**Hand-over after the customer visit: radio-controlled rock crawler with a camera**

A toy chain wants a rock-crawler buggy, about 1:20, for children of 8 and up who drive it from the picture on a phone. They will take 100,000 a year. It should look like a full-size desert buggy in green and black: open sides, a crew, a spare wheel.

**Given**
- Their 2.4 GHz handset sends graded throttle, but only left, straight or right for steering.
- The phone gets 720p video at up to 20 m.
- One 3.7 V lithium cell, charged outside the car on their lead (two-pole keyed plug, 2 mm pitch).

**Targets**
- At most 220 x 140 x 145 mm and 300 g.
- At least 1.2 m/s on the level; short ramps of 20 degrees.
- With one wheel on a 15 mm block, all four tyres still touch. At least 10 mm under the axles.
- Turns round in a corridor 1 m wide.
- 20 minutes a charge at 3 W mean.
- The child can tilt the view 15 degrees up and down, and cure a pull to one side, without tools.

**Abuse**
- 50 N down on the highest point, and 30 N on it from the front.
- 30 N on one wheel that meets a wall, forwards or in reverse.
- Drops from 850 mm.
- Carpet, dry paths, dust and grit; no water.

EN 71-1 and IEC 62115 apply: the battery only opens with a tool, and nothing hot may be touched.

**Cost:** 9 dollars ex works, without handset and packing.

**Shop:** a toy maker with moulding, printing, assembly and a toolroom. Suppliers nearby do sheet metal, die casting, turning, wire, cold heading, rubber, sewing, circuit boards and small motors.

The designer's answer:

**1. What the brief asks of the wheels**

At the 300 g limit a 20 degree ramp needs 2.94 N x sin 20° = 1.0 N. On a 60 mm tyre that is 30 mN m at the axle. The hard knocks are 50 N on the roof and 30 N along the car on one wheel. Wheel centres are 102 mm apart, so the second one also twists the axle with 30 x 51 = 1,530 N mm.

A wheelbase of 138 mm with 60 mm tyres makes the car 198 mm long. The tyres are hollow TPE with a 1.5 mm wall. Solid ones, about 34 cm³ each, would take close to half the mass limit.

**2. One driven axle**

Driving all four wheels is the obvious crawler layout. A second drive motor adds 17 g, and two stalled drives at 1.35 A plus steering at 0.86 A ask for up to 3.6 A; the cell's circuit gives 2.9 A. So only the rear axle drives, without a differential, and both its wheels always turn together.

- **Motor:** a brushed 130-size motor, 13,000 rpm free. With 0.8 ohm in cell and leads it stalls at 2.6 mN m.
- **Gears:** module 0.5 spur stages of 8:33 and 9:45 give 20.6:1. A single stage would need a 165-tooth wheel, over 80 mm across, larger than the tyre. A worm at about 45% efficiency leaves 24 mN m, too little.
- **Result:** 2.6 x 20.6 x 0.8 = 43 mN m; I count on 42 against the 30 needed. At 500 rpm the car does 1.6 m/s.

The pinion and axle gear are nylon and the compound gear between them is acetal, so unlike plastics run together. The 3 mm steel shaft turns in greased bores of the ABS case; ball bearings would spend the cost aim on 500 rpm. At 30 N on a wheel, the 2.5 mm hub seat sees 30 x 11.1 / 1.53 = 218 MPa, below the roughly 300 at which cold-drawn C10C wire yields.

**3. Steering without a sensor**

The handset knows three positions, so a servo with a potentiometer would buy accuracy that nobody can command. A second 130 motor drives a toothed sector through 12.6:1. The sector slides a tie bar between two knuckles, and shoulders on the bar end the stroke at 25 degrees. A hairpin spring brings the wheels back.

- The spring gives about 11 N mm in the middle and 16 at lock. The motor gives 28 at its peak and holds 18 at lock.
- The spring's legs straddle a tab of the sector and an eccentric. Turning its lever by 45 degrees shifts straight-ahead by about 5 degrees; that is the trim.
- Each knuckle has a web that meets a block of the case, so a knock that turns a wheel to lock ends in the case, not in the tie bar. Its 5.4 mm neck sees 30 x 12.2 / 15.5 = 24 MPa in nylon.
- One knuckle, turned over, serves both sides and saves a tool.

**4. Keeping four tyres down**

Axles fixed to the frame would lift a wheel off a 15 mm block. Independent wheels need jointed drive shafts. I use two rigid axles, each on an arm hinged under the tub and free to twist on an 8.5 mm stub by 10 degrees each way: 102 x sin 10° = 17.7 mm between its wheels.

- A steered tyre swings in to about 29 mm from the middle, and closer as the axle twists. The front links therefore end at 20.6 mm; the rear ones stand out to 27 mm, which spreads the knock.
- The stub's root sees 1,530 / 60 = 26 MPa. The rear case's front wall is 2.3 mm thick, its other walls 1.5 mm.
- Four struts carry 0.19 N/mm springs. A cross pin in a slot ends the stroke, 1.8 mm out and 5.9 mm in, so the springs never go solid: 3.4 mm is left at the inner stop, against about 2.4 mm solid.

**5. A tub below, a cage above**

The tub holds cell, switch and board, and takes hinges and struts. The cage gives the buggy look and carries the roof. Bent steel wire would need about 1.2 m of 2.4 mm bar: 43 g, and dozens of joints per car. In ABS the same bars weigh 6 g.

A whole cage cannot leave a mould, so it is two sides that draw sideways. Cockpit, bumper and spare carrier tie them together with 2 mm pegs, fixed with solvent cement.

**6. The camera and the push on it**

On the nose the lens would meet every wall. It sits on the roof instead, 114 mm up, in a drum between two dome halves. Rubber rings, squeezed from 1 to 0.75 mm, hold the tilt of 20 degrees each way. A push on the dome goes down through rests on the plinth base and through the roof into bearers of the cage top.

The camera board makes 0.9 W under the dome. A heat sink passes its heat through the roof into the open cab, behind bars 3.6 mm apart.

**7. Cell and cables**

20 minutes at 3 W is 1.0 Wh. A 400 mAh cell holds 1.48 Wh and lies low, across the tub. It comes out for charging, and its keyed two-pole plug has the 2 mm pitch asked for; the fit on the customer's own lead is still to be tried. Its door hooks in and keeps its M2 screw, which runs in a brass insert.

Motor leads have slack for swing and twist, and forks in the tub take their pull. The tub's holes for them are 5 x 6.4 mm, to pass the plug. The camera lead runs down between the seats, with a loop for unplugging.

**8. Making**

- **Housings, tub, cage, panels, rims:** moulded ABS, 1.2 to 1.5 mm for most walls, with draft on most drawn faces. It takes cement and gloss.
- **Arms, knuckles, hubs, pinions, axle gear, sector:** moulded nylon, for toughness and press fits.
- **Compound gears, tie bar, trim parts, strut rods:** moulded acetal, because they slide.
- **Tyres:** moulded on a floating core and peeled off through the wider bead.
- **Rear shaft:** headed from wire, knurled and zinc plated; turning would waste time at 100,000.
- **Springs:** coiled wire; the hairpin is stress-relieved.
- **Main board:** two layers, parts on top.
- **Bought:** motors, their capacitors, cell, switch, connectors, camera set, heat sink, rings, pins, screws, insert.

**9. Assembly and service**

1. Fit insert, switch and board to the tub.
2. Fill the front case with trim, tie bar, knuckles, motor and gears; screw on cover and arm.
3. Fill the rear case with pin, gears, shaft and motor; screw on the lid, press on the hubs, add the arm.
4. Hinge both axles to the tub and screw on the struts.
5. Close the camera, and join plinth, roof and cage top with four screws.
6. Add crew and hood to the cockpit, and the spare to its carrier. Cement both and the bumper between the cage sides, then add the side panels. Screw on the roof module.
7. Plug the motor and camera leads into the board, lower the body on the tub and drive six screws from below.
8. Add the wheels, then plug in the cell and close the door.

With the body off the tub, six screws free the roof with its camera. The cemented cage is replaced whole.

**10. Check against the brief**

- **Size:** met with the wheels straight, 198 x 123 x 129 mm. At full lock the front tyres stand about 140.1 mm wide, just over the limit of 140 mm. That miss stays open: stops at 24 degrees would bring it to about 139.6 mm, unless the customer, who is still to be asked, agrees to measure with the wheels straight.
- **Mass:** met on estimate, 250 g.
- **Speed:** met on estimate, 1.6 m/s.
- **Ramp:** torque met, 42 against 30 mN m. Grip to be tested: rear drive alone needs friction of up to 0.7.
- **15 mm block:** met by geometry, 17.7 mm.
- **Under the axles:** met at ride height, 12.7 mm at the rear case. Met by geometry, but not yet shown under load, with the suspension pressed to its stops and the trim lever turned fully down. The lever's tip, 27.2 mm behind the wheels' axis and 14.0 mm below it, sinks as the front axle leans by 11.3 degrees: 30 - 27.2 x sin 11.3° - 14.0 x cos 11.3° = 10.9 mm. That is why the lever is only 9 mm long; 2 mm more would give the fingertip a bigger paddle, but leave about 9 mm under it. The hollow tyres squash too, so the gap is to be measured under load; if they take more than 0.9 mm, the lever must be shortened.
- **Turning:** 0.8 m by geometry. The solid rear axle will widen it; to be tested.
- **20 minutes:** to be tested; the cell holds half as much again as 3 W needs.
- **Video, graded throttle and handset range:** to be tested.
- **View tilt:** met, 17.7 degrees up and 22.3 down, because the roof leans 2.3 degrees forward.
- **Pull to one side:** met by the trim lever, without tools.
- **50 N and 30 N on the dome:** to be tested. I estimate 34 MPa in the cage; ABS yields at about 45.
- **30 N on a wheel:** to be tested. The rear case's front wall is the weak spot, at an estimated 40 MPa; should it crack, it must grow beyond 2.3 mm.
- **850 mm drop:** to be tested. The front cover's ribs may reach yield; if they stay bent, they need more than their 1.4 mm thickness.
- **Dust and grit:** to be tested; a lip at the rear case's seam keeps grit out, but the axle bores have no seals.
- **Standards:** the battery needs a tool. The heat sink may reach about 68 °C, hence its bars; to be tested.
- **Cost:** not costed. Plain bearings, no servo, one motor size, shared pinion and knuckle serve it.

One weakness stays open too: the spring's 11 N mm barely beats the roughly 10 of idle motor and tyres. A stronger one could keep a tired cell from reaching lock. The return to straight-ahead must be tested on carpet; if the wheels stop short, the hairpin needs more preload, and the motor more than the 18 N mm it now holds at lock.

design.py (build123d, millimetres) builds the pieces and their assembly, and ends with product, the parts list, where each made piece names the folder of its shop programs. Its other words: bodies: what moves as one, the first standing still; joins: how the copies of a body hold; joints: a tree, each at 0 in the pose drawn; holds_by: the pair that keeps a setting, or hand, or load; stops: copies that meet at the end of a range; loops: pins that close a linkage; couples: gears, screws, belts and cables; rolls: how it runs on the floor; springs: their two ends; cables: drawn only; order: each copy with the way it comes from, and how far; show: about six seconds of the product at work; along: threaded on before the wire is fixed; window: a spring in windows of both bodies; yearly: how many are made in a year; spec: the ratings, loads, sizes and flows of such a product; drives: what moves each axis. Part 1 of 3:

FILE: design.py
"""Radio-controlled rock crawler with a roof camera, about 1:20. The nose points to -x, and the left side is -y."""

import math
from functools import cache

from build123d import *


# Stance
WHEELBASE, TRACK, TYRE_D, TYRE_W = 138, 102, 60, 21
AXLE_X, AXLE_Z = WHEELBASE / 2, TYRE_D / 2

# Mouldings and their screws
WALL, SKIN = 1.5, 1.2  # housings, panels
DRAFT, FINE_DRAFT = 1, 0.6  # outer walls; ribs, bores and pockets
LEAD_IN = 0.3
PILOT, CLEAR, BOSS_D, WELL_D = 1.6, 2.2, 4.2, 4.4  # for 2 mm tapping screws
PLAY = 0.2  # between two mouldings that run in each other
RING_CORD, TRIM_RING, TRIM_GAP, TILT_RING, TILT_GAP = 1, 4, 0.8, 6, 0.75  # friction rings: their cord, their bores, and the gaps that squeeze them
PEG_D, SOCKET_D, PEG_L, SOCKET_BOSS, SOCKET_IN = 2, 2.1, 2, 4, 2  # pegs between the cage's sides

# Wheels: z is the axle, and points out of the car
LUGS, LUG_H, TYRE_WALL = 40, 1.3, 1.5
SHOULDER_LUG = [(-1.5, 4.9), (0.9, 4.2), (1.6, 7), (1.3, 12), (-1.5, 12), (-1.1, 7.4)]  # round the tyre, across it
CENTRE_LUG = [(-1.9, 0.2), (0.5, -0.5), (1.7, 1.1), (1.5, 3.3), (-0.8, 3.9)]
WHEEL_TURN = 35
OUTER_BEAD, INNER_BEAD, BEAD_STRETCH = 14.5, 19.5, 0.5  # radii of the beads, and how far the rim stretches them; the inner one is wide enough to peel off the mould's core
OUTER_TUCK, INNER_TUCK = 1.6, 0.8  # how far each bead lies inside the tyre's width
RING_R, RING_Z, DISH_R, DISC_Z, RIM_WALL, INNER_FLANGE_R = 15.8, 10.2, 11.4, 3.4, 1.3, 21
DISC_T = 2.2  # the narrow webs between the openings are deep enough for a knock on the ring
SPOKES, SLOT_R, SLOT_W, SLOT_ARC, EYELET_R, EYELET_SIZE = 6, 8.7, 2.7, 22, 6.5, 2.5
NAVE_R, NAVE_HEX, NAVE_SEAT_Z, HEX_FLOOR_Z, NAVE_END_Z = 4.1, 9, 1.6, -3, -7
WHEEL_HEX, STUB_D = 7, 4  # 7 mm toy wheel hexagon

# 130-size motor
CAN_D, CAN_FLATS, CAN_L, MOTOR_SHAFT_D, MOTOR_SHAFT_L, MOTOR_SHAFT_OUT = 20.1, 15.1, 25, 2, 38, 10
FRONT_BOSS, REAR_BOSS, TERMINAL_BLOCK = (6.15, 1.7), (10, 2.3), (8.5, 1.4, 5)

# Gears
MODULE, SHIFT, BACKLASH, PRESSURE_ANGLE = 0.5, 0.4, 0.06, 20
PINION_TEETH, CLUSTER_TEETH = 8, 9
DRIVE_TEETH, AXLE_TEETH, STEER_TEETH, SECTOR_TEETH = 33, 45, 26, 35
DRIVE_PINION_W, STEER_PINION_W, CLUSTER_L = 5, 3.6, 9.6
PINION_W, WHEEL_W, GEAR_PIN_D, GEAR_PIN_L, GEAR_BORE, BORE_WAIST = 3, 2.5, 2, 16, 2.1, 4.6

# Rear axle, from its middle
SHAFT_D, SHAFT_L, JOURNAL_D, TUBE_END, KNURL_L = 3, 91, 3.1, 39.5, 5  # journals and gears are greased
HUB_SEAT_D, GEAR_SEAT_D, SHAFT_COLLAR, KNURL_GRIP = 2.5, 3.2, (4.6, 1), 0.08  # knurled to 2.7, the hubs' seats pass the journals and the gear's bore
POD_TOP = 13.7
POD = [(-13.7, -4.4), (-8.7, -11.2), (2.8, -17.3), (16, -17.3), (29.7, -6), (29.7, 6.5), (20, POD_TOP), (-5.7, POD_TOP), (-13.7, 5.7)]
POD_NOSE = 0.8  # so much thicker is the front wall, which spreads the twist stub's load
POD_OUTSIDE = [(x - POD_NOSE if x == POD[0][0] else x, z) for x, z in POD]
POD_SEAM, POD_DEPTH, POD_RIBS, POD_FRONT_RIBS = 5.5, 21, (-1, 2, 5), (-12, -9.5, -7)
POD_RECESS, POD_DIMPLE = [(-10.4, -3.4), (-7.6, 0.4), (-4.8, -3.4)], (-6.8, -7.6)
POD_EARS, POD_BOSS = [(-9.2, 12.6), (24.3, -12.7)], (2.9, -14.1)  # the lid's screws: two outside the wall and one inside it
POD_SCREWS = [*POD_EARS, POD_BOSS]
DRIVE_MOTOR, DRIVE_MOTOR_Y = (17.8, 1.5), -3
DRIVE_WHEEL_Y, AXLE_GEAR_Y, AXLE_GEAR_W, AXLE_GEAR_HUB, DRIVE_PIN_Y = -12.1, -8.6, 3.5, (5.4, 2), -14.4

# Front axle, from its middle
SEAM_Z, BOX_FLOOR, BEAM_FLOOR = 6, -10.6, -9
NOSE_X, NOSE_FLAT, NOSE_CORNER, NOSE_W, NOSE_TOP = -26.9, 6.2, -23.6, 12, 9.7
NOSE_RIDGE, NOSE_RIBS, SKID_X = (0.7, 3.5), (-21.5, -17.5, -13.5), (-24, -16)
BEAM_W, BEAM_SLOPE_Y = 4.6, (28, 32.5)
BEAM_RIB_T, BEAM_RIB_TOP, BEAM_RIB_FOOT, BEAM_RIB_CREST = 1.4, 12, (10, 37.5), (17, 32)  # the cover's ribs are deepest at its outer screws, where a landing bends it most
GEARBOX_X, GEARBOX_W, GEARBOX_TOP = 19.5, 16.4, 15.7
KINGPIN_Y, TRUNNION_D, TRUNNION_L, KNUCKLE_D, KNUCKLE_H = 36.5, 3, 2.6, 4.4, 12
NECK_D, WEB_W, WEB_T, LOCK_STOP_TOP = 5.4, 10.8, 2.4, -1.7  # the knuckle's neck, and its web that meets the lock stop
STEER_MOTOR_X, STEER_MOTOR_Z, STEER_WHEEL_X, STEER_PIN_X = 2.9, -1.5, 5.1, 3.2
LOCK, TIE_X, TIE_W, TIE_TOP, TIE_PIN_D = 25, 9.6, 2.8, -2.9, 2.6
SECTOR_ARM, SECTOR_TIP_D, SECTOR_HUB_D, SECTOR_COLLAR_D, SECTOR_TAB, SECTOR_CUT = 11.5, 3.2, 4, 5.8, (5.4, 6.8), 7
# The hairpin gives 11 N mm at the middle and 16 at lock, at 850 MPa: more than the idle motor's and the tyres' 10, and less than the drive's 24 on a tired cell
HAIRPIN_WIRE, HAIRPIN_D, HAIRPIN_TURNS, HAIRPIN_PITCH, HAIRPIN_LEG, HAIRPIN_X, HAIRPIN_PRELOAD = 0.6, 5, 5.5, 0.62, 11.8, 12.9, 48
TRIM_BORE, TRIM_L, TRIM_GROOVE, TRIM_FLANGE, TRIM_THROW, TRIM_TURN = TRIM_RING + 2 * TRIM_GAP, 3.8, (1, 2.3), (6.8, 0.95), 1.1, 45
TRIM_KEY_D, TRIM_KEY_L, TRIM_HUB_D, TRIM_LEVER_L, TRIM_LEVER_AT, ECCENTRIC_X = 4.4, 2, 6.8, 9, 210, 11.7
MOTOR_RIBS, COVER_TONGUE_Y, COVER_LEAD_X = (-18, -2), (21.8, 23.3), -2
COVER_SCREWS = [(x, s * y) for x, y in ((-9, 13.4), (-1.5, 25.5), (GEARBOX_X - 0.1, 13.3)) for s in (-1, 1)]

# Suspension
PIVOT_X, PIVOT_Z, PIVOT_D = 26, 43, 2.8
LINK_Y, LINK_L = {-1: 17.6, 1: 24}, {-1: 19.6, 1: 27.3}  # front and rear; the front links stand closer, clear of the steered tyres
LINK_T, LINK_SLOPE, LINK_R = 3, 15, (3, 2.5)
LUG_D, LUG_W, LUG_PILOT = 5.4, 8.4, 7.2  # the tub's pivot lugs
LINK_HOLES, LINK_DIMPLES, LINK_HOLE_D = (4.8, 9.2, 13.6), {-1: (), 1: (17.4, 20.8)}, 2.4
TWIST_X, TWIST_Z, TWIST_D, TWIST_L, TWIST_PILOT = {-1: 21.6, 1: 14.7}, 1, 8.5, 12.2, 2.4  # from the axle's middle
ARM_PLATE_X = {-1: (14.6, 20.8), 1: (16.5, 24.1)}  # the cross member, from the pivot
SWING_DOWN, SWING_UP, TWIST, TWIST_AT = 3.5, 11, 10, 4  # an axle twists furthest at the swing that one raised wheel gives it
STRUT_Y, STRUT_TOP_X, STRUT_TOP_Z = 20.5, 50, 64
FOOT_X, FOOT_Z = TIE_X, 3.5  # the lower eye, inward and up from the axle's middle
EYE_D, EYE_W, EYE_PEG_D, EYE_GAP, EYE_FLARE, EYE_SHOULDER_D = 7, 2.6, 3.6, 3.6, 13, 4.8
STRUT_D, STRUT_L, STRUT_RIB = 6.4, 20.6, (1.2, 0.5)
STRUT_BORE, STRUT_FLOOR, STRUT_SLOT_W, ROD_D, ROD_L, ROD_PIN_D, ROD_PIN_AT = 4.3, 4.3, 1.8, 4.15, 18.3, 1.5, 16.1
STRUT_OUT, STRUT_IN = 1.8, 5.9  # stroke from the ride height
COIL_D, COIL_WIRE, COIL_TURNS, COIL_FREE = 3.8, 0.28, 6.5, 11.3  # 0.19 N/mm: 0.37 N at the ride height and 1.5 at the stop

# Tub
TUB_PLAN = [(-54.8, 13.5), (-53.2, 16), (-42, 16), (-25, 28.6), (31, 28.6), (44, 16), (54.5, 16), (56.5, 13)]
TUB_KEEL = [(-56, 60.5), (-39, 56.8), (-19, 43), (14.5, 43), (21, 47.4), (27, 50.4), (38, 59), (58, 60.5)]
TUB_FLOOR, TUB_RIM = 43, 67.5
CHIN_X, CHIN_W, CHIN_LEAN = (-34, -10), 17, 8
BODY_X, BODY_Y = (-15, 19), 24.6  # the body's screws, driven from below
NOSE_SCREWS, SPIGOT_L = [(-35.5, -10), (-35.5, 10)], 1.6  # two more pass the cockpit's spigots into the hood
BAY_X, BAY_Y, BAY_TOP = (-8.5, 12.5), (-23.2, 20), 52
CELL, CELL_Y = (20, 36.5, 7.5), 1.25  # 752035 pouch cell with its protection board
DOOR_T, DOOR_SCREW_Y, DOOR_TABS, DOOR_TAB_W, DOOR_TAB_Y, DOOR_SLIDE = 1.3, -25.8, (-3, 7), 4, 25.2, 1.5
CAPTIVE_NECK, CAPTIVE_HOLE, INSERT, INSERT_Z = (1.45, 3.6), 1.7, (3, 3), TUB_FLOOR + 2.4  # the door keeps its M2 screw, which runs in brass
THUMB_GRIP = (-16, -13.5, -11)
PLUG, PLUG_X, PLUG_Y, SOCKET_L, PLUG_GRIP = (5.8, 4.4), 1, -20.8, 7, 5  # two-pole pair of 2 mm pitch on flying leads
PIGTAIL_X, PIGTAIL_GRIP = -2, (-8.2, -21.8, 55.2)  # the board's edge bars this hole to the socket, and a fork takes the pull on its lead
SWITCH, LEVER, SWITCH_TRAVEL, SWITCH_PITCH = (6.9, 12.7, 8), (3, 4, 4), 4, 4.7  # 3 A slide switch
SWITCH_X, SWITCH_Z, SWITCH_SCREW_Y = -13.8, TUB_FLOOR + WALL, 8.4
BOARD, BOARD_AT, BOARD_HOLES = (40, 41, 1.2), (10, 0, 57), [(8, -15.5), (8, 15.5)]
SOCKETS = {"supply": (-15, -7), "steering": (-15, 8), "drive": (15.5, 8), "camera": (15.5, -9)}  # JST XH and PH, from the board's middle
BOARD_POSTS = [(-6, -13), (-6, 0), (-6, 13), (27.5, 0)]
AERIAL_AT = (-6, -16.6)
STEER_LEAD_AT, DRIVE_LEAD_AT, LEAD_HOLE = (-49, 0), (43, 5), (5, 6.4)  # they pass a two-pole JST PH plug
LEAD_D, LEAD_GRIP_W, LEAD_GRIPS = 1.2, 2.1, {-1: (-36, 0, 65), 1: (36, 5, 65)}  # forks that pinch each motor's two cores
ENGINE_X, ENGINE_W, FILTER_X, ROCKER_X = -62, 10, -50, (-55.5, -44)
EXHAUST_X, MANIFOLD_X = (-59.6, -56.9, -46.4, -43.7), (-52, -48.4)

# Cage: the half width along the car, which shrinks above the waist; tubes as (x, z)
CAGE_PLAN = [(-78, 15), (-54.5, 25), (-45, 28), (-25, 30.7), (39, 30.7), (55, 26.8), (80, 19.6)]
CAGE_Y, WAIST_Z, TUMBLEHOME = 30.7, 75, 0.32
A_FOOT, A_TOP, C_TOP, B_FOOT = (-25, 74.6), (-0.6, 97.4), (39, 99), (-8, 73.6)
NOSE_HIGH, NOSE_LOW, TAIL_HIGH, TAIL_LOW = (-78.3, 70.6), (-74.5, 64.8), (79.6, 74), (79.6, 64.8)
CAGE_TUBES = [
    (2.6, [NOSE_HIGH, (-64.6, 75.2), (-54.5, 77.9), (-45, 76.8), A_FOOT, B_FOOT, (39, 74.9), (55, 74.6), TAIL_HIGH]),  # waist rail
    (2.45, [A_FOOT, A_TOP, C_TOP, (55, 86.6), (70.5, 74.4), TAIL_LOW]),  # roll hoop and rear stay
    (2.6, [NOSE_LOW, (-54.5, 64.2), (-45, 63.9), (-39.4, 63.9)]),  # lower nose rail
    (2.4, [(30.5, 59.8), (39, 60.3), (55, 61.5), (74.7, 70.2)]),  # lower tail rail
    (2.3, [(-46.4, 76.9), (-45.6, 74), (-40.8, 56.4), (-37.2, 57.4), (-25, 49), (-19.5, 46.2), (13, 45.7), (19, 48.5), (25, 50.6), (37.2, 74.8)]),  # sill
    (2.2, [(-64.6, 75.2), (-67.6, 64.6)]),  # nose upright
    (2, [(-63.2, 75.5), (-66.2, 64.5)]),  # and its twin
    (2.1, [(-25, 73.9), (-25, 49.3)]),  # door post
    (2.3, [(-1.2, 96.6), B_FOOT]),  # B pillar
    (2.3, [(38.6, 98.4), (39.4, 74.9)]),  # C pillar
    (2.4, [(48.2, 91.8), (44, 74.8)]),  # tail post
    (2.2, [(53, 74.6), (48, 61)]),  # tail brace
    (2.2, [TAIL_HIGH, TAIL_LOW]),  # tail drop
]
FENDER = [(-44.4, 76.2), (-25, 74.2), (-25, 49.4), (-38.4, 57.6)]
FENDER_BULGE = [(-42, 69.6), (-33.8, 66.7), (-33.2, 61), (-38.4, 58.6)]
LOUVRE, LOUVRES, LOUVRE_PITCH = [(-40, 74.3), (-27.4, 72.9), (-27.7, 72.2), (-40.2, 73.6)], 3, 1.1
SILL = [(-25, 51.5), (-25, 49), (-19.5, 46.2), (13, 45.7), (19, 48.5), (25, 50.6), (25.4, 51.5)]
FENDER_BEAD = [(-44.9, 76.2), (-43.6, 76.1), (-37.6, 57.5), (-38.9, 57.5)]
POST_Y, POST_W, POST_Z, POST_LUG = 29, 5.2, (49.4, 74), (4.4, 4.8)  # posts behind each door, with the lugs that stand on the tub
ROOF_LUG_X, ROOF_LUG_Y, ROOF_LUG = (1.9, 35.6), 19.3, (4.4, 5)  # lugs under the roof's corners, along the roof
GUSSET = [(-1.1, 97), (2, 97.3), (2, 92.1), (-2.5, 92)]  # ties the front lug to the B pillar
GATE_X = 8
DOOR = [(-25.4, 75.2), (-8.7, 73.1), (37.5, 75.3), (40, 73.3), (26.2, 50.8), (19.5, 49.3), (-22, 49.6), (-25.8, 51.6)]
DOOR_Y = 32.5
DOOR_PEGS = [(x, z) for x in BODY_X for z in (54, 64.5)]
DECK_Z, DECK_X, DECK_PEGS = 73, (-40.3, 47), (-65, -20, 32)
HOOD_PLAN = [(-26.5, 28.8), (-36, 27.2), (-45.5, 25.2), (-55, 22), (-65, 18.2), (-75, 13.4)]
HOOD_CROWN = [(-74.6, 67.5), (-73.4, 72.4), (-71.7, 76.6), (-67.2, 81), (-57, 82.8), (-43, 81.7), (-24, 79)]
HOOD_EDGE = [(-74.6, 62), (-70.4, 72.8), (-64, 77), (-55, 79), (-44, 78.4), (-34, 77.3), (-24, 76.2)]
HOOD_T, HOOD_CHIN, HOOD_SCREW = 1.4, 72, (-58, 0)
BUMPER_L, BUMPER_TIP_W, TUBE_D = 14.8, 6, 2.6
SEAT_X, SEAT_Y, DRIVER_X, HELMET_R, HELMET_TOP, DRIVER_PEGS = 36.4, 14, 26.5, 5.4, 95.8, [(-9, -6.4), (-9, 6.4)]
DIAL_X, DIAL_PITCH, COLUMN_X, FILLER_X = -14, 4.8, -7.8, 43
NECK_Z, TORSO = 9.9, [(0, 6.2, 7.8), (5.5, 5.9, 7.5), (8.2, 4.9, 6.6), (9.5, 3.4, 3.7)]  # height, half depth, half width
DRIVER_CORE = [(0, 4.9, 6.3), (5.2, 4.6, 6), (8, 2.8, 2.9), (19.5, 2.6, 2.6)]
ARM = [(0, 2.1, 8.6), (-3, 2, 7.4), (-7, 1.85, 3.8), (-15.5, 1.5, 3)]  # x, half width, height; the arms lie on the lap

# Roof and camera: from the middle of the roof's front, on its top face
ROOF_Z, ROOF_LEAN, ROOF_L, ROOF_W = 100.2, 2.3, 39.6, 23.8
BEARER_Z, BEARER_X, SCREEN_PEAK, SCREEN_FOOT = -3.3, (-1.8, 38.8), (-6.6, 0, -6.4), (-25, 11.7, -19.9)
CAGE_SCREW_Z, SCREEN_POST_D, SCREEN_POST_Z = -1.7, 4, -26.6  # the windscreen bars stand on posts in the dash
PLINTH = [(0.7, 13), (4.5, 13), (4.5, 15), (8, 15), (8, 17), (38.5, 17)]
PLINTH_H, PLINTH_T = 4.6, 1.1
PLINTH_SCREWS, CAMERA_LEAD_X = [(x, s * y) for x, y in ((3.9, 10.7), (34.3, 12.3)) for s in (-1, 1)], 34.6
LATCH_X, PLINTH_BLOCKS = (27.1, 32.9), (-9, -3, 3, 9)
DOME_CREST = [(-6, 11.6), (1.4, 12.9), (1.4, 14.6), (-6, 12.8)]
DOME_AT, DOME_R, DOME_WALL, DOME_SKIRT, DOME_SLOT_W, DOME_SLOT_Z = (16.2, 0, 13.6), 13.8, 1.3, 11.2, 10.6, (-8.4, 10.3)
DOME_SCREWS = [(8.5, -5), (8.5, 2.5)]  # on the right side
BEARER_Y, DOME_REST_Y = (12, 21.5), (12.3, 13.8)  # a push on the dome goes straight down through base and roof
FLANGE_X, FLANGE_Y, FLANGE_T = (-6.8, 11), (7, 15.4), 1.1  # under the plinth's top
DRUM_R, DRUM_W, DRUM_H, DRUM_BACK, LENS_D, TILT = 11.6, 12.6, 16, 2, 6, 20
LENS_SEAT = 8.4  # from the drum's axis to the shoulder that the lens head lies on
CAMERA_BOARD, CAMERA_BOARD_X = (26, 20, 0.8), 19.3
HEAT_SINK, HEAT_SINK_FINS, DOME_VENTS = (20, 14, 5), 5, (5.8, 8, 10.2)  # the board's heat leaves into the open cab, and through the dome's right side
GUARD_X, GUARD_Z, GUARD_RAKE, GUARD_BARS, GUARD_PITCH, GUARD_W = (6.6, 30.3), -4.4, 20, 4, 5, 1.4  # bars between the cage top's two plates keep fingers off the hot sink

# Spare wheel: from the middle of its underside
SPARE_AT, SPARE_LEAN, SPARE_R, SPARE_H, SPARE_GROOVES, SPARE_SEAT, CARRIER_Z = (70, 0, 81.5), 24, 22.5, 11.5, 36, 4.7, -3


def sin(degrees):
    return math.sin(math.radians(degrees))


def cos(degrees):
    return math.cos(math.radians(degrees))


def tan(degrees):
    return math.tan(math.radians(degrees))


def polar(r, degrees):
    return r * cos(degrees), r * sin(degrees)


def bearing(a, b):
    return math.degrees(math.atan2(b[1] - a[1], b[0] - a[0]))


def between(points, x):
    """The height of a polyline at x; its end pieces run on."""
    (x0, y0), (x1, y1) = next(((a, b) for a, b in zip(points, points[1:]) if x <= b[0]), points[-2:])
    return y0 + (y1 - y0) * (x - x0) / (x1 - x0)


def centres(teeth, other):
    return MODULE * (teeth + other) / 2


def cage_y(x, z):
    return between(CAGE_PLAN, x) - TUMBLEHOME * max(z - WAIST_Z, 0)


# Places that follow from the sizes
_a, _b, _c = centres(CLUSTER_TEETH, AXLE_TEETH), math.hypot(*DRIVE_MOTOR), centres(PINION_TEETH, DRIVE_TEETH)
DRIVE_CLUSTER = polar(_a, bearing((0, 0), DRIVE_MOTOR) - math.degrees(math.acos((_a**2 + _b**2 - _c**2) / (2 * _a * _b))))
STEER_CLUSTER_Y = math.sqrt(centres(PINION_TEETH, STEER_TEETH) ** 2 - (SEAM_Z - STEER_MOTOR_Z) ** 2)
SECTOR_Y = STEER_CLUSTER_Y - centres(CLUSTER_TEETH, SECTOR_TEETH)
TRIM_Z = SEAM_Z - SECTOR_ARM
TIE_TRAVEL = TIE_X * tan(LOCK)
SECTOR_SWING = math.degrees(math.asin(TIE_TRAVEL / SECTOR_ARM))
STRUT_SPAN = math.hypot(AXLE_X - FOOT_X - STRUT_TOP_X, STRUT_TOP_Z - AXLE_Z - FOOT_Z)
SECTOR_X, TRIM_X = TIE_X - TIE_W / 2 + 0.1, GEARBOX_X - WALL - 0.16
HAIRPIN_H, HAIRPIN_GRIP = HAIRPIN_TURNS * HAIRPIN_PITCH, HAIRPIN_D - HAIRPIN_WIRE + 0.06
HAIRPIN_SEAT = (SECTOR_TAB[1] + SECTOR_ARM - TRIM_THROW) / 2  # each leg lies on both the sector's tab and the eccentric, either side of this
DECK_TOP = DECK_Z + SKIN / 2
PIVOT_SHOULDER = LINK_T + 2 * PLAY
COIL_FITTED = round(STRUT_SPAN - ROD_L - STRUT_FLOOR, 2)
ARM_HUB_X, ARM_HUB_Z = {end: AXLE_X - x - PIVOT_X for end, x in TWIST_X.items()}, AXLE_Z + TWIST_Z - PIVOT_Z
FRONT, REAR = Location((-AXLE_X, 0, AXLE_Z)), Location((AXLE_X, 0, AXLE_Z))
ROOF = Location((0, 0, ROOF_Z), (0, -ROOF_LEAN, 0))
SPARE = Location(SPARE_AT, (0, SPARE_LEAN, 0))
BUMPER = Location((NOSE_LOW[0], 0, NOSE_LOW[1]), (0, -bearing(NOSE_LOW, NOSE_HIGH), 0))
X, Y, Z = Vector(1, 0, 0), Vector(0, 1, 0), Vector(0, 0, 1)
CUT, COMMON = Mode.SUBTRACT, Mode.INTERSECT


def spot(place, *point):
    """Where a point of a placed piece lies."""
    return (place * Location(point)).position


def in_side_view(place, x, z):
    return spot(place, x, 0, z).X, spot(place, x, 0, z).Z


ROOF_UP, SPARE_UP = (spot(place, 0, 0, 1) - place.position for place in (ROOF, SPARE))
CAGE_SCREWS = [spot(ROOF, x, s * ROOF_LUG_Y, CAGE_SCREW_Z) for s in (-1, 1) for x in ROOF_LUG_X]
SCREEN_POSTS = [spot(ROOF, SCREEN_FOOT[0], s * SCREEN_FOOT[1], SCREEN_POST_Z) for s in (-1, 1)]
CARRIER_FRONT = in_side_view(SPARE, -SPARE_R - 1.4, CARRIER_Z)
CAGE_SOCKETS = [NOSE_HIGH, NOSE_LOW, CARRIER_FRONT, TAIL_HIGH, TAIL_LOW, *[(x, DECK_Z) for x in DECK_PEGS]]


def level(z):
    """A plane for (x, y); it faces up."""
    return Plane.XY.offset(z)


def side(y):
    """A plane for (x, z); it faces left."""
    return Plane.XZ.offset(-y)


def across(x):
    """A plane for (y, z); it faces back."""
    return Plane.YZ.offset(x)


def both_sides(half):
    """A closed outline from its half at +y."""
    return [(x, -y) for x, y in half] + half[::-1]


def oblong(x0, x1, y0, y1):
    return [(x0, y0), (x1, y0), (x1, y1), (x0, y1)]


def around(x, y, long, wide):
    return oblong(x - long / 2, x + long / 2, y - wide / 2, y + wide / 2)


def inset(points, by):
    """The polygon with each edge moved in."""
    turn = math.copysign(1, sum(a[0] * b[1] - b[0] * a[1] for a, b in zip(points, points[1:] + points[:1])))
    moved = []
    for before, point, after in zip(points[-1:] + points, points, points[1:] + points[:1]):
        m, n = (Vector(*polar(turn, bearing(a, b) + 90)) for a, b in ((before, point), (point, after)))
        moved.append(tuple(Vector(*point) + (m + n) * (by / (1 + m.dot(n))))[:2])
    return moved


def outline(points, plane=Plane.XY, radius=0):
    with BuildSketch(plane) as sketch:
        Polygon(*points, align=None)
        if radius:
            fillet(sketch.vertices(), radius)
    return sketch.sketch


def prism(points, plane, depth, draft=0, radius=0, mode=Mode.ADD):
    """Extrudes a polygon; with draft it narrows as it leaves its plane, either way."""
    if not draft:
        return extrude(outline(points, plane, radius), depth, dir=plane.z_dir, mode=mode)
    return loft([outline(points, plane, radius), outline(inset(points, abs(depth) * tan(draft)), plane.offset(depth), radius)], ruled=True, mode=mode)


def post(at, way, d, length, draft=0, mode=Mode.ADD):
    """A round boss, peg or hole from a point; with draft it narrows along its way."""
    plane = Plane(at, z_dir=way)
    solid = Solid.make_cone(d / 2, d / 2 - length * tan(draft), length, plane) if draft else Solid.make_cylinder(d / 2, length, plane)
    add(solid, mode=mode)


def hole(at, way, d, length, draft=0):
    post(at, way, d, length, draft, CUT)


def peg(at, way, d, length, draft=0):
    """A post that enters a hole: its end has a lead-in."""
    post(at, way, d, length - LEAD_IN, draft)
    post(Vector(at) + way * (length - LEAD_IN), way, d - 2 * (length - LEAD_IN) * tan(draft), LEAD_IN, 30)


def mouth(at, way, d):
    """The lead-in of a hole."""
    hole(at, way, d + 2 * LEAD_IN * tan(30), LEAD_IN + 0.1, 30)


def pilot(at, way, depth, d=PILOT):
    """The cored hole for a tapping screw."""
    hole(at, way, d, depth, FINE_DRAFT)


def turned(points, mode=Mode.ADD, radius=0):
    """Revolves a profile of (r, z) about z."""
    revolve(outline(points, Plane.XZ, radius), Axis.Z, mode=mode)


def tube(points, d, bend=2.0):
    """A round bar through the points, with rounded bends."""
    points, edges = [Vector(p) for p in points], []
    start = points[0]
    for before, corner, after in zip(points, points[1:], points[2:]):
        u, v = (corner - before).normalized(), (after - corner).normalized()
        run = max(bend * tan(u.get_angle(v) / 2), 0.6)
        edges += [Edge.make_line(start, corner - u * run), Edge.make_tangent_arc(corner - u * run, u, corner + v * run)]
        start = corner + v * run
    path = Wire([*edges, Edge.make_line(start, points[-1])])
    add(Solid.sweep(Face(Wire.make_circle(d / 2, Plane(points[0], z_dir=points[1] - points[0]))), path))


def ball(at, d):
    add(Solid.make_sphere(d / 2, Plane(at, z_dir=Y)))


def cage_pegs(place, socket, start):
    """Shoulders and pegs that reach from y = +-start into one socket of each cage side."""
    reach = cage_y(*socket) - SOCKET_IN
    x, _, z = spot(place.inverse(), socket[0], 0, socket[1])
    for s in (-1, 1):
        post((x, s * start, z), s * Y, TUBE_D + 0.2, reach - start)
        peg((x, s * reach, z), s * Y, PEG_D, PEG_L)


def eye_peg(x, z, s, start):
    """The shouldered peg for a strut's eye, from y = s * start."""
    shoulder = STRUT_Y - EYE_GAP / 2
    post((x, s * start, z), s * Y, EYE_SHOULDER_D + 2 * (shoulder - start) * tan(DRAFT), shoulder - start, DRAFT)
    peg((x, s * shoulder, z), s * Y, EYE_PEG_D, EYE_GAP, FINE_DRAFT)
    pilot((x, s * (shoulder + EYE_GAP), z), -s * Y, 6.6)


def toothed(teeth, shift, z=0, cut=0):
    """The outline of an involute gear with a tooth on +x; with cut, a sector of so many teeth."""
    pitch = MODULE * teeth / 2
    base, root, tip = pitch * cos(PRESSURE_ANGLE), pitch + MODULE * (shift - 1.2), pitch + MODULE * (shift + (0.85 if shift > 0 else 1))
    involute = lambda r: math.degrees(math.sqrt(max(r / base, 1) ** 2 - 1) - math.acos(min(base / r, 1)))
    half = lambda r: math.degrees((MODULE * (math.pi / 2 + 2 * shift * tan(PRESSURE_ANGLE)) - BACKLASH) / (2 * pitch)) + involute(pitch) - involute(r)
    radii, step = (root, (max(root, base) + tip) / 2, tip), 360 / teeth
    angles = [step * (k - cut // 2) for k in range(cut or teeth)]
    with BuildSketch(level(z)) as sketch:
        with BuildLine():
            for a in angles:
                for s in (-1, 1):
                    ThreePointArc(*[polar(r, a + s * half(r)) for r in radii])
                Line(polar(tip, a - half(tip)), polar(tip, a + half(tip)))
                if not cut or a < angles[-1]:
                    Line(polar(root, a + half(root)), polar(root, a + step - half(root)))
            if cut:
                Polyline(polar(root, angles[-1] + half(root)), (0, 0), polar(root, angles[0] - half(root)))
        make_face()
    return sketch.sketch


def meshed(angle, teeth, other, toward):
    """How a gear of `other` teeth is turned to mesh with one that is turned by angle and sees it at the bearing `toward`."""
    return toward + 180 + 180 / other - (angle - toward) * teeth / other


def can_section(plane, grow=0):
    """The section of a 130 motor, its flats along the plane's x."""
    with BuildSketch(plane) as sketch:
        Circle(CAN_D / 2 + grow)
        Rectangle(2 * CAN_D, CAN_FLATS + 2 * grow, mode=COMMON)
    return sketch.sketch


# Wheels


def tyre_section(grow, bead, tuck):
    """Half the carcass's outside, from the crown over the shoulder to a bead."""
    r, w = TYRE_D / 2 - LUG_H + grow, TYRE_W / 2 + grow
    return [(r, 0), (r - 0.35, w - 6.4), (r - 1.2, w - 3.4)], [(r - 1.2, w - 3.4), (r - 3.4, w - 1), (r - 6.6, w)], (bead, w - tuck)


def tyre_body(grow):
    with BuildSketch(Plane.XZ) as section:
        with BuildLine():
            ends = []
            for s, bead, tuck in ((1, OUTER_BEAD, OUTER_TUCK), (-1, INNER_BEAD, INNER_TUCK)):
                crown, shoulder, end = tyre_section(grow, bead, tuck)
                flip = lambda points: [(r, s * z) for r, z in points]
                ThreePointArc(*flip(crown))
                ThreePointArc(*flip(shoulder))
                r, z = shoulder[-1]
                ThreePointArc(*flip([(r, z), ((r + bead) / 2, z - 0.3 * tuck), end]))
                ends += flip([end])
            Polyline(ends[0], (10, ends[0][1]), (10, ends[1][1]), ends[1])
        make_face()
    return section.sketch


def lug(points, low, high):
    """A tread block: its plan of (round the tyre, across it), cut from a band that stands proud of the carcass."""
    with BuildPart() as block:
        revolve(outline([*high, *low], Plane.XZ).rotate(Axis.Z, -10), Axis.Z, 20)
        prism(points, across(TYRE_D / 2 - 8), 9, mode=COMMON)
    return block.part


@cache
def make_tyre():
    r, w = TYRE_D / 2, TYRE_W / 2
    shoulder = lug(SHOULDER_LUG, [(r - 6.2, 9.9), (r - 3.6, 8.2), (r - 2, 4)], [(r - 0.2, 4), (r - 0.9, 7.3), (r - 2.2, 9.2), (r - 4, 10.4), (r - 6.2, w + 0.1)])
    centre = lug(CENTRE_LUG, [(r - 2.2, 4.2), (r - 2.2, -1)], [(r, -1), (r, 1.5), (r - 0.2, 4.2)])
    blocks = [shoulder, centre.rotate(Axis.Z, 180 / LUGS)]
    blocks += [block.rotate(Axis.X, 180).rotate(Axis.Z, 180 / LUGS) for block in blocks]
    with BuildPart() as pitch:
        revolve(tyre_body(0), Axis.Z)
        with PolarLocations(0, 3, -360 / LUGS, 3 * 360 / LUGS):
            add(blocks)
        prism([(0, 0), (TYRE_D, 0), polar(TYRE_D, 360 / LUGS)], level(-TYRE_W), 2 * TYRE_W, mode=COMMON)
    with BuildPart() as tyre:
        with PolarLocations(0, LUGS):
            add(pitch.part)
        revolve(tyre_body(-TYRE_WALL), Axis.Z, mode=CUT)
        hole((0, 0, 0), Z, 2 * OUTER_BEAD, TYRE_W)
        hole((0, 0, 0), -Z, 2 * INNER_BEAD, TYRE_W)
    return tyre.part


@cache
def make_rim():
    bead, heel, t, back = TYRE_W / 2 - OUTER_TUCK, INNER_TUCK - TYRE_W / 2, RIM_WALL, DISC_Z - DISC_T
    seat, outer, inner = bead - TYRE_WALL - 0.3, OUTER_BEAD + BEAD_STRETCH, INNER_BEAD + BEAD_STRETCH
    eyelet = outline([polar(EYELET_SIZE, 120 * k) for k in range(3)], radius=0.9)
    with BuildPart() as rim:
        turned([((STUB_D + PLAY) / 2, NAVE_SEAT_Z), (2.85, NAVE_SEAT_Z), (3, DISC_Z + 0.9), (NAVE_R - 0.3, DISC_Z + 0.9), (NAVE_R, DISC_Z),  # nave
                (DISH_R - 1.1, DISC_Z), (DISH_R - 0.9, RING_Z - 2.2), (DISH_R - 0.4, RING_Z - 2), (DISH_R, RING_Z),  # dish
                (RING_R - 0.4, RING_Z), (RING_R, RING_Z - 0.5), (RING_R, bead + 0.35), (outer, bead + 0.1), (outer, seat),  # ring and bead groove
                (inner - 0.1, -seat), (inner, heel - 0.2), (INNER_FLANGE_R, heel - 0.65), (INNER_FLANGE_R, heel - 1.5),
                (inner - t - 0.1, heel - 1.5), (inner - t - 0.3, -seat), (outer - t - 0.2, seat), (outer - t - 0.3, bead - 0.3),
                (DISH_R + 0.9, bead - 0.3), (DISH_R + 0.2, back), (5, back), (4.85, HEX_FLOOR_Z), (4.8, NAVE_END_Z), ((STUB_D + PLAY) / 2, NAVE_END_Z)])
        with BuildSketch(level(DISC_Z)):
            RegularPolygon(NAVE_HEX / 2, 6, major_radius=False)
            Circle(NAVE_R - 0.5, mode=CUT)
        extrude(amount=0.45)
        with BuildSketch(level(back - 0.1)) as openings:
            with PolarLocations(0, SPOKES):
                SlotArc(Edge.make_circle(SLOT_R, start_angle=-SLOT_ARC / 2, end_angle=SLOT_ARC / 2), SLOT_W)
            with PolarLocations(EYELET_R, SPOKES, 180 / SPOKES):
                add(eyelet)
        extrude(openings.sketch, DISC_T + 0.2, mode=CUT)
        prism([polar((WHEEL_HEX + PLAY) / 2 / cos(30), 60 * k) for k in range(6)], level(NAVE_END_Z), HEX_FLOOR_Z - NAVE_END_Z, FINE_DRAFT, mode=CUT)
    return rim.part


@cache
def make_hex_hub():
    """z as on the wheel; the shaft's knurl is pressed in from -z."""
    start = TUBE_END + 0.2 - TRACK / 2
    with BuildPart() as hub:
        prism([polar(WHEEL_HEX / 2 / cos(30), 60 * k) for k in range(6)], level(start), HEX_FLOOR_Z - start, FINE_DRAFT)
        peg((0, 0, HEX_FLOOR_Z), Z, STUB_D, NAVE_SEAT_Z - HEX_FLOOR_Z - 0.2, FINE_DRAFT)
        pilot((0, 0, NAVE_SEAT_Z - 0.2), -Z, NAVE_SEAT_Z - 0.2 - start)
        hole((0, 0, start), Z, HUB_SEAT_D - KNURL_GRIP, SHAFT_L / 2 - TUBE_END - 0.2)
        mouth((0, 0, start), Z, HUB_SEAT_D - KNURL_GRIP)
    return hub.part


# Gears


@cache
def make_pinion():
    with BuildPart() as pinion:
        extrude(toothed(PINION_TEETH, SHIFT), PINION_W)
        hole((0, 0, 0), Z, MOTOR_SHAFT_D - 0.06, PINION_W)
        mouth((0, 0, 0), Z, MOTOR_SHAFT_D - 0.06)
    return pinion.part


def cluster(teeth, pinion_w):
    """A wheel and a pinion on one hub; z = 0 is the wheel's free face."""
    with BuildPart() as gear:
        extrude(toothed(teeth, -SHIFT), WHEEL_W)
        pocket = MODULE * (teeth / 2 - 1.6) - 1.3
        turned([(2.2, 0), (pocket, 0), (pocket - 0.2, 1.1), (2.4, 1.1)], CUT)
        extrude(toothed(CLUSTER_TEETH, SHIFT, WHEEL_W), pinion_w)
        post((0, 0, 0), -Z, 4, 0.3)
        post((0, 0, WHEEL_W + pinion_w), Z, 3.66, CLUSTER_L - WHEEL_W - pinion_w, FINE_DRAFT)
        for way in (Z, -Z):
            hole((0, 0, BORE_WAIST), way, GEAR_BORE, CLUSTER_L, -FINE_DRAFT)
    return gear.part


@cache
def make_drive_cluster():
    return cluster(DRIVE_TEETH, DRIVE_PINION_W)


@cache
def make_steering_cluster():
    return cluster(STEER_TEETH, STEER_PINION_W)


@cache
def make_axle_gear():
    """It is pressed on with +z ahead, up to the shaft's collar."""
    (hub, proud), web = AXLE_GEAR_HUB, MODULE * (AXLE_TEETH / 2 - 1.6) - 1.4
    with BuildPart() as gear:
        extrude(toothed(AXLE_TEETH, -SHIFT), AXLE_GEAR_W)
        for z, way in ((0, 1), (AXLE_GEAR_W, -1)):
            turned([(hub / 2, z), (web, z), (web - 0.2, z + way), (hub / 2 + 0.2, z + way)], CUT)
            post((0, 0, z), -way * Z, hub, proud)
        hole((0, 0, -proud), Z, GEAR_SEAT_D - KNURL_GRIP, AXLE_GEAR_W + 2 * proud)
        mouth((0, 0, AXLE_GEAR_W + proud), -Z, GEAR_SEAT_D - KNURL_GRIP)
    return gear.part


@cache
def make_sector():
    """Teeth toward +x and the arm toward -y; z = 0 is the front face of the teeth."""
    w, grip, wall = TIE_W - 0.2, HAIRPIN_GRIP / 2, GEARBOX_X - WALL - SECTOR_X
    near, far = SECTOR_TAB
    with BuildPart() as sector:
        extrude(toothed(SECTOR_TEETH, -SHIFT, cut=SECTOR_CUT), w)
        prism([(-1.5, 0), (-grip, 0.2 - near), (-grip, -far), (-1.1, -9), (-1.1, -SECTOR_ARM), (1.1, -SECTOR_ARM), (1.1, -9), (grip, -far), (grip, 0.2 - near), (4, -1), (1.5, 0)], level(0), w)
        post((0, -SECTOR_ARM, 0), Z, SECTOR_TIP_D, w)
        prism(oblong(-grip, grip, -far, -near), level(w), wall - w - 0.4, FINE_DRAFT, 0.3)  # tab between the spring's legs
        post((0, 0, 0), Z, SECTOR_COLLAR_D, HAIRPIN_X - HAIRPIN_WIRE / 2 - 0.15 - SECTOR_X, FINE_DRAFT)  # the coil lies between this collar and the cover's saddle
        post((0, 0, 0), -Z, SECTOR_HUB_D, SECTOR_X - BEAM_W - 0.2, FINE_DRAFT)
        peg((0, 0, w), Z, SECTOR_HUB_D + 0.1, wall - w - 0.1, FINE_DRAFT)
        hole((0, 0, -5), Z, GEAR_BORE, wall + 5)
    return sector.part


# Rear axle


GEAR_SEAT = (AXLE_GEAR_Y - AXLE_GEAR_HUB[1], AXLE_GEAR_Y + AXLE_GEAR_W + AXLE_GEAR_HUB[1])


def shaft_profile():
    """(r, z) from end to end: a seat for each hub, and between the journals the gear's seat and collar."""
    r, seat, collar, (start, stop) = SHAFT_D / 2, HUB_SEAT_D / 2, SHAFT_COLLAR[0] / 2, GEAR_SEAT
    end = [(r, TUBE_END), (seat, TUBE_END + (r - seat) / tan(30)), (seat, SHAFT_L / 2 - LEAD_IN), (seat - LEAD_IN, SHAFT_L / 2), (0, SHAFT_L / 2)]
    middle = [(r, start - 0.3), (GEAR_SEAT_D / 2, start), (GEAR_SEAT_D / 2, stop), (collar, stop), (collar, stop + SHAFT_COLLAR[1]), (r, stop + SHAFT_COLLAR[1])]
    return [(x, -z) for x, z in end[::-1]] + middle + end


@cache
def make_rear_shaft():
    with BuildPart() as shaft:
        turned(shaft_profile())
    return shaft.part


def at_motor(y):
    """A plane across the drive motor, which turns one flat to the cluster gear's pin."""
    turn = bearing(DRIVE_CLUSTER, DRIVE_MOTOR) - 90
    return Plane((DRIVE_MOTOR[0], y, DRIVE_MOTOR[1]), (cos(turn), 0, sin(turn)), -Y)


def axle_tube(s, start):
    """One side's tube with its four fins, one of which points at the strut's peg; its bore narrows to the journal."""
    length, lean = TUBE_END - start, bearing((-FOOT_X, FOOT_Z), (0, 0))
    flat = lambda y: Plane((0, s * y, 0), (cos(lean), 0, sin(lean)), -Y)
    post((0, s * start, 0), s * Y, 6 + 2 * length * tan(FINE_DRAFT), length, FINE_DRAFT)
    loft([outline(oblong(-0.85, 0.85, -10.5, 9), side(s * start)), outline(oblong(-0.5, 0.5, -4, 4), side(s * (TUBE_END - 3)))], ruled=True)
    loft([outline(oblong(-4 - length / 10, 4 + length / 7, -0.85, 0.85), flat(start)), outline(oblong(-4, 4, -0.5, 0.5), flat(TUBE_END - 3))], ruled=True)
    prism(oblong(-math.hypot(FOOT_X, FOOT_Z), -2, -0.7, 0.7), flat(start), s * (start - STRUT_Y + 3), FINE_DRAFT)  # web to the peg


def axle_bore(s, start):
    length = TUBE_END - 3 - start
    hole((0, s * start, 0), s * Y, 3.3 + 2 * length * tan(FINE_DRAFT), length, FINE_DRAFT)
    hole((0, s * TUBE_END, 0), -s * Y, JOURNAL_D, 3)


@cache
def make_rear_case():
    back = POD_SEAM - POD_DEPTH
    cx, cz = DRIVE_CLUSTER
    with BuildPart() as case:
        prism(POD_OUTSIDE, side(POD_SEAM), POD_DEPTH, DRAFT, 3)
        for x in POD_RIBS:
            prism(oblong(x - 0.7, x + 0.7, POD_TOP - 1, POD_TOP + 0.5), side(POD_SEAM), POD_DEPTH - 1, FINE_DRAFT)
        for y in POD_FRONT_RIBS:
            prism(around(y, -0.5, 1, 5), across(POD_OUTSIDE[0][0] + 0.7), -1.1)
        for x, z in POD_EARS:
            post((x, POD_SEAM, z), -Y, BOSS_D + 0.4, 6, DRAFT)
        prism(POD_RECESS, side(back), -0.4, radius=0.6, mode=CUT)
        hole((POD_DIMPLE[0], back, POD_DIMPLE[1]), Y, 3.4, 0.4)
        post((POD[0][0] + 1, 0, TWIST_Z), -X, TWIST_D + 1.5, TWIST_X[1] + POD[0][0] + 1, DRAFT)  # snout
        peg((-TWIST_X[1], 0, TWIST_Z), -X, TWIST_D, TWIST_L, FINE_DRAFT)
        axle_tube(-1, -back)
        with BuildPart(mode=CUT):  # the room for gears and motor
            prism(inset(POD, WALL), side(POD_SEAM), POD_DEPTH - WALL, DRAFT, 1.5)
            hole((POD_BOSS[0], POD_SEAM, POD_BOSS[1]), -Y, BOSS_D - 0.2, POD_DEPTH, -FINE_DRAFT)
        post((cx, back + WALL, cz), Y, BOSS_D, DRIVE_WHEEL_Y - 0.7 - back - WALL)
        hole((cx, DRIVE_PIN_Y - 0.1, cz), Y, GEAR_PIN_D + 0.02, 3)
        with BuildPart():  # cradle round the motor's front boss: it sets the pinion's mesh, and is open to the cluster gear
            top, deep = at_motor(DRIVE_MOTOR_Y - 0.1), DRIVE_MOTOR_Y - 0.1 - back - WALL
            post(top.origin, -Y, FRONT_BOSS[0] + 2.7, deep, -FINE_DRAFT)
            hole(top.origin, -Y, FRONT_BOSS[0] + 0.14, deep, FINE_DRAFT)
            prism(oblong(-6, 6, -6, -1.45), top, deep, FINE_DRAFT, mode=CUT)
        axle_bore(-1, -back - WALL)
        eye_peg(-FOOT_X, FOOT_Z, -1, -back)
        for x, z in POD_SCREWS:
            pilot((x, POD_SEAM, z), -Y, 5.1)
        pilot((-TWIST_X[1] - TWIST_L, 0, TWIST_Z), X, TWIST_L + 0.8, TWIST_PILOT)
    return case.part


@cache
def make_rear_lid():
    cx, cz = DRIVE_CLUSTER
    top, end, flat = POD_SEAM + WALL, DRIVE_MOTOR_Y + CAN_L + 0.1, CAN_FLATS / 2
    notch = oblong(-TERMINAL_BLOCK[0] / 2 - 0.4, TERMINAL_BLOCK[0] / 2 + 0.4, 4, flat + 2.1)
    with BuildPart() as lid:
        prism(inset(POD, WALL + 0.12), side(POD_SEAM), 1.2, radius=1.5)  # lip that locates it and keeps grit out
        prism(inset(POD, WALL + 1.1), side(POD_SEAM), 1.2, radius=1, mode=CUT)
        prism(oblong(-12.5, 12.5, -9, 14), at_motor(POD_SEAM), 1.2, mode=CUT)
        prism(around(-FOOT_X, FOOT_Z, 6, 5.4), side(POD_SEAM), 1.2, mode=CUT)
        hole((POD_BOSS[0], POD_SEAM, POD_BOSS[1]), -Y, BOSS_D + 0.2, 1.2)
        prism(POD_OUTSIDE, side(POD_SEAM), -WALL, radius=3)
        for x, z in POD_EARS:
            post((x, POD_SEAM, z), Y, BOSS_D + 0.4, WALL)
        loft([can_section(at_motor(POD_SEAM), 0.2 + WALL), can_section(at_motor(end + WALL), WALL - 0.1)], ruled=True)
        prism(inset(notch, -WALL + 0.2), at_motor(POD_SEAM), POD_SEAM - end - WALL, DRAFT, 1)
        axle_tube(1, top)
        eye_peg(-FOOT_X, FOOT_Z, 1, top)
        hole((-FOOT_X, POD_SEAM, FOOT_Z), Y, 2.6, 10, DRAFT)
        loft([can_section(at_motor(POD_SEAM), 0.28), can_section(at_motor(end), 0.08)], ruled=True, mode=CUT)
        prism(notch, at_motor(POD_SEAM), POD_SEAM - end, FINE_DRAFT, mode=CUT)
        hole(at_motor(end).origin, Y, REAR_BOSS[0] + 0.2, WALL)
        prism(oblong(-LEAD_HOLE[1] / 2, LEAD_HOLE[1] / 2, 0, flat + 1.7), at_motor(end), -WALL, radius=0.7, mode=CUT)  # a keyhole: the plug passes, and the leads stay in its slot
        post((cx, POD_SEAM, cz), -Y, BOSS_D + 0.2, POD_SEAM - DRIVE_WHEEL_Y - CLUSTER_L - 0.2, DRAFT)
        hole((cx, DRIVE_PIN_Y + GEAR_PIN_L + 0.2, cz), -Y, GEAR_PIN_D + 0.02, 5)
        mouth((cx, DRIVE_WHEEL_Y + CLUSTER_L + 0.2, cz), Y, GEAR_PIN_D + 0.02)
        axle_bore(1, POD_SEAM)
        for x, z in POD_SCREWS:
            hole((x, POD_SEAM, z), Y, CLEAR, WALL)
    return lid.part


# Front axle

STEERING_BOX = both_sides([(NOSE_X, NOSE_FLAT), (NOSE_CORNER, NOSE_W), (BEAM_W - WALL, NOSE_W), (BEAM_W - WALL, GEARBOX_W), (GEARBOX_X, GEARBOX_W)])
MOTOR_BAY = both_sides([(NOSE_X + 1.3, NOSE_FLAT - 0.4), (NOSE_CORNER + 0.8, NOSE_W - WALL), (BEAM_W - WALL, NOSE_W - WALL)])
BEAM = both_sides([(-BEAM_W, KINGPIN_Y + 1.5), (-2, KINGPIN_Y + 4), (2, KINGPIN_Y + 4), (BEAM_W, KINGPIN_Y + 1.5)])
PIN_PAD = oblong(GEARBOX_X - 1, TWIST_X[-1] - 0.2, SECTOR_Y - 3, STEER_CLUSTER_Y + 3)
RIDGE_PLAN = oblong(NOSE_X - NOSE_RIDGE[0], NOSE_X + 1, -NOSE_RIDGE[1], NOSE_RIDGE[1])
BOSS_SLOT_W = FRONT_BOSS[0] + 0.25  # takes the motor's front boss, and so sets the pinion's mesh


def pin_seats():
    for y in (STEER_CLUSTER_Y, SECTOR_Y):
        hole((STEER_PIN_X - 0.1, y, SEAM_Z), X, GEAR_PIN_D + 0.02, GEAR_PIN_L + 0.2)


def kingpin_bore(s, z, way):
    hole((0, s * KINGPIN_Y, z), way, TRUNNION_D + PLAY, 3)
    hole((0, s * KINGPIN_Y, z), way, TRUNNION_D + 0.9, 0.7, 30)

@cache
def make_front_case():
    depth, pad, stub = SEAM_Z - BOX_FLOOR, -KNUCKLE_H / 2 - 0.1, TWIST_X[-1]
    lock = lambda x: KINGPIN_Y - (WEB_T / 2 - 0.04) / cos(LOCK) - abs(x) * tan(LOCK)
    with BuildPart() as case:
        prism(STEERING_BOX, level(SEAM_Z), -depth, FINE_DRAFT)
        prism(BEAM, level(SEAM_Z), BEAM_FLOOR - SEAM_Z, FINE_DRAFT)
        prism(RIDGE_PLAN, level(SEAM_Z), -depth, FINE_DRAFT)
        prism(oblong(*SKID_X, 3 - NOSE_W, NOSE_W - 3), level(BOX_FLOOR), -0.5, 30, 1.5)
        prism(oblong(GEARBOX_X - 1, stub - 0.2, -GEARBOX_W, GEARBOX_W), level(SEAM_Z), -8, FINE_DRAFT)  # spreads the twist stub's load
        post((GEARBOX_X - 0.5, 0, TWIST_Z), X, TWIST_D + 1.3, stub - GEARBOX_X + 0.5)
        peg((stub, 0, TWIST_Z), X, TWIST_D, TWIST_L, FINE_DRAFT)
        post((GEARBOX_X - 0.5, SECTOR_Y, TRIM_Z), X, TRIM_BORE + 2.8, TRIM_X + TRIM_L - GEARBOX_X + 0.4)
        prism(MOTOR_BAY, level(SEAM_Z), WALL - depth, FINE_DRAFT, mode=CUT)
        prism(oblong(BEAM_W, GEARBOX_X - WALL, WALL - GEARBOX_W, GEARBOX_W - WALL), level(SEAM_Z), WALL - depth, FINE_DRAFT, mode=CUT)
        prism(oblong(STEER_WHEEL_X + CLUSTER_L + 0.1, GEARBOX_X - 1, STEER_CLUSTER_Y - 0.8, STEER_CLUSTER_Y + 0.8), level(BOX_FLOOR + WALL), depth - WALL - 1.1, FINE_DRAFT)  # ends the cluster gear's float
        for s in (-1, 1):
            prism(oblong(NOSE_X + 1, STEER_MOTOR_X - CAN_L - REAR_BOSS[1], s * 2.1, s * 3.4), level(BOX_FLOOR + WALL), depth - WALL - 5, FINE_DRAFT)  # meet the motor's rear boss, clear of its shaft
            for x in MOTOR_RIBS:  # centre the motor
                prism(oblong(x - 0.7, x + 0.7, s * CAN_D / 2, s * (NOSE_W - 0.8)), level(BOX_FLOOR + WALL), depth - WALL - 3, FINE_DRAFT)
            prism([(s * BEAM_SLOPE_Y[0], SEAM_Z), (s * BEAM_SLOPE_Y[1], pad), (s * 45, pad), (s * 45, SEAM_Z)], across(-6), 12, mode=CUT)
            prism([(-4.2, s * 30), *[(x, s * lock(x)) for x in (-4.2, -2.7, 2.7, 4.2)], (4.2, s * 30)], level(pad), LOCK_STOP_TOP - pad, FINE_DRAFT)  # lock stop
            prism(oblong(WALL - BEAM_W, BEAM_W - WALL, s * NOSE_W, s * (KINGPIN_Y - 4.2)), level(SEAM_Z), BEAM_FLOOR + WALL - SEAM_Z, FINE_DRAFT, mode=CUT)
            kingpin_bore(s, pad, -Z)
            prism(oblong(TIE_X - TIE_W / 2 - 0.26, TIE_X + TIE_W / 2 + 0.26, s * (GEARBOX_W - 3), s * (GEARBOX_W + 2)), level(SEAM_Z), WALL - depth, FINE_DRAFT, mode=CUT)  # guides the tie bar
        for x, y in COVER_SCREWS:
            if x < -BEAM_W:
                post((x, y, SEAM_Z), -Z, BOSS_D + 0.2, 6, DRAFT)
            elif x < BEAM_W:
                prism(oblong(x - 2.05, x + 2.1, y - 2.1, y + 2.1), level(BEAM_FLOOR + 1), SEAM_Z - BEAM_FLOOR - 1, FINE_DRAFT, 0.5)
                hole((x, y, BEAM_FLOOR), Z, 2, SEAM_Z - BEAM_FLOOR - 7, FINE_DRAFT)
            else:
                prism(oblong(x - 2.1, x - 0.8, y - math.copysign(1.3, y), y + math.copysign(2.2, y)), level(BOX_FLOOR + 1), depth - 1, FINE_DRAFT)
            pilot((x, y, SEAM_Z), -Z, 5.1)
        prism(oblong(2, 6, -BOSS_SLOT_W / 2, BOSS_SLOT_W / 2), level(SEAM_Z), STEER_MOTOR_Z - FRONT_BOSS[0] / 2 - 0.05 - SEAM_Z, FINE_DRAFT, mode=CUT)
        prism(oblong(2, 6, 0, STEER_CLUSTER_Y - 0.4), level(SEAM_Z), -0.92, mode=CUT)  # blunts the lip between that slot and the pin's seat
        pin_seats()
        hole((GEARBOX_X - WALL - 0.5, SECTOR_Y, TRIM_Z), X, TRIM_BORE, TRIM_L + 0.5)
        pilot((stub + TWIST_L, 0, TWIST_Z), -X, TWIST_L + 2, TWIST_PILOT)
    return case.part


GEAR_HUMP = [(BEAM_W, SECTOR_Y - 3.6), (GEARBOX_X - WALL, SECTOR_Y - 3.6), (GEARBOX_X - WALL, STEER_CLUSTER_Y + 3.8), (9.6, STEER_CLUSTER_Y + 3.8), (8.3, STEER_CLUSTER_Y + 7.4), (BEAM_W, STEER_CLUSTER_Y + 7.4)]
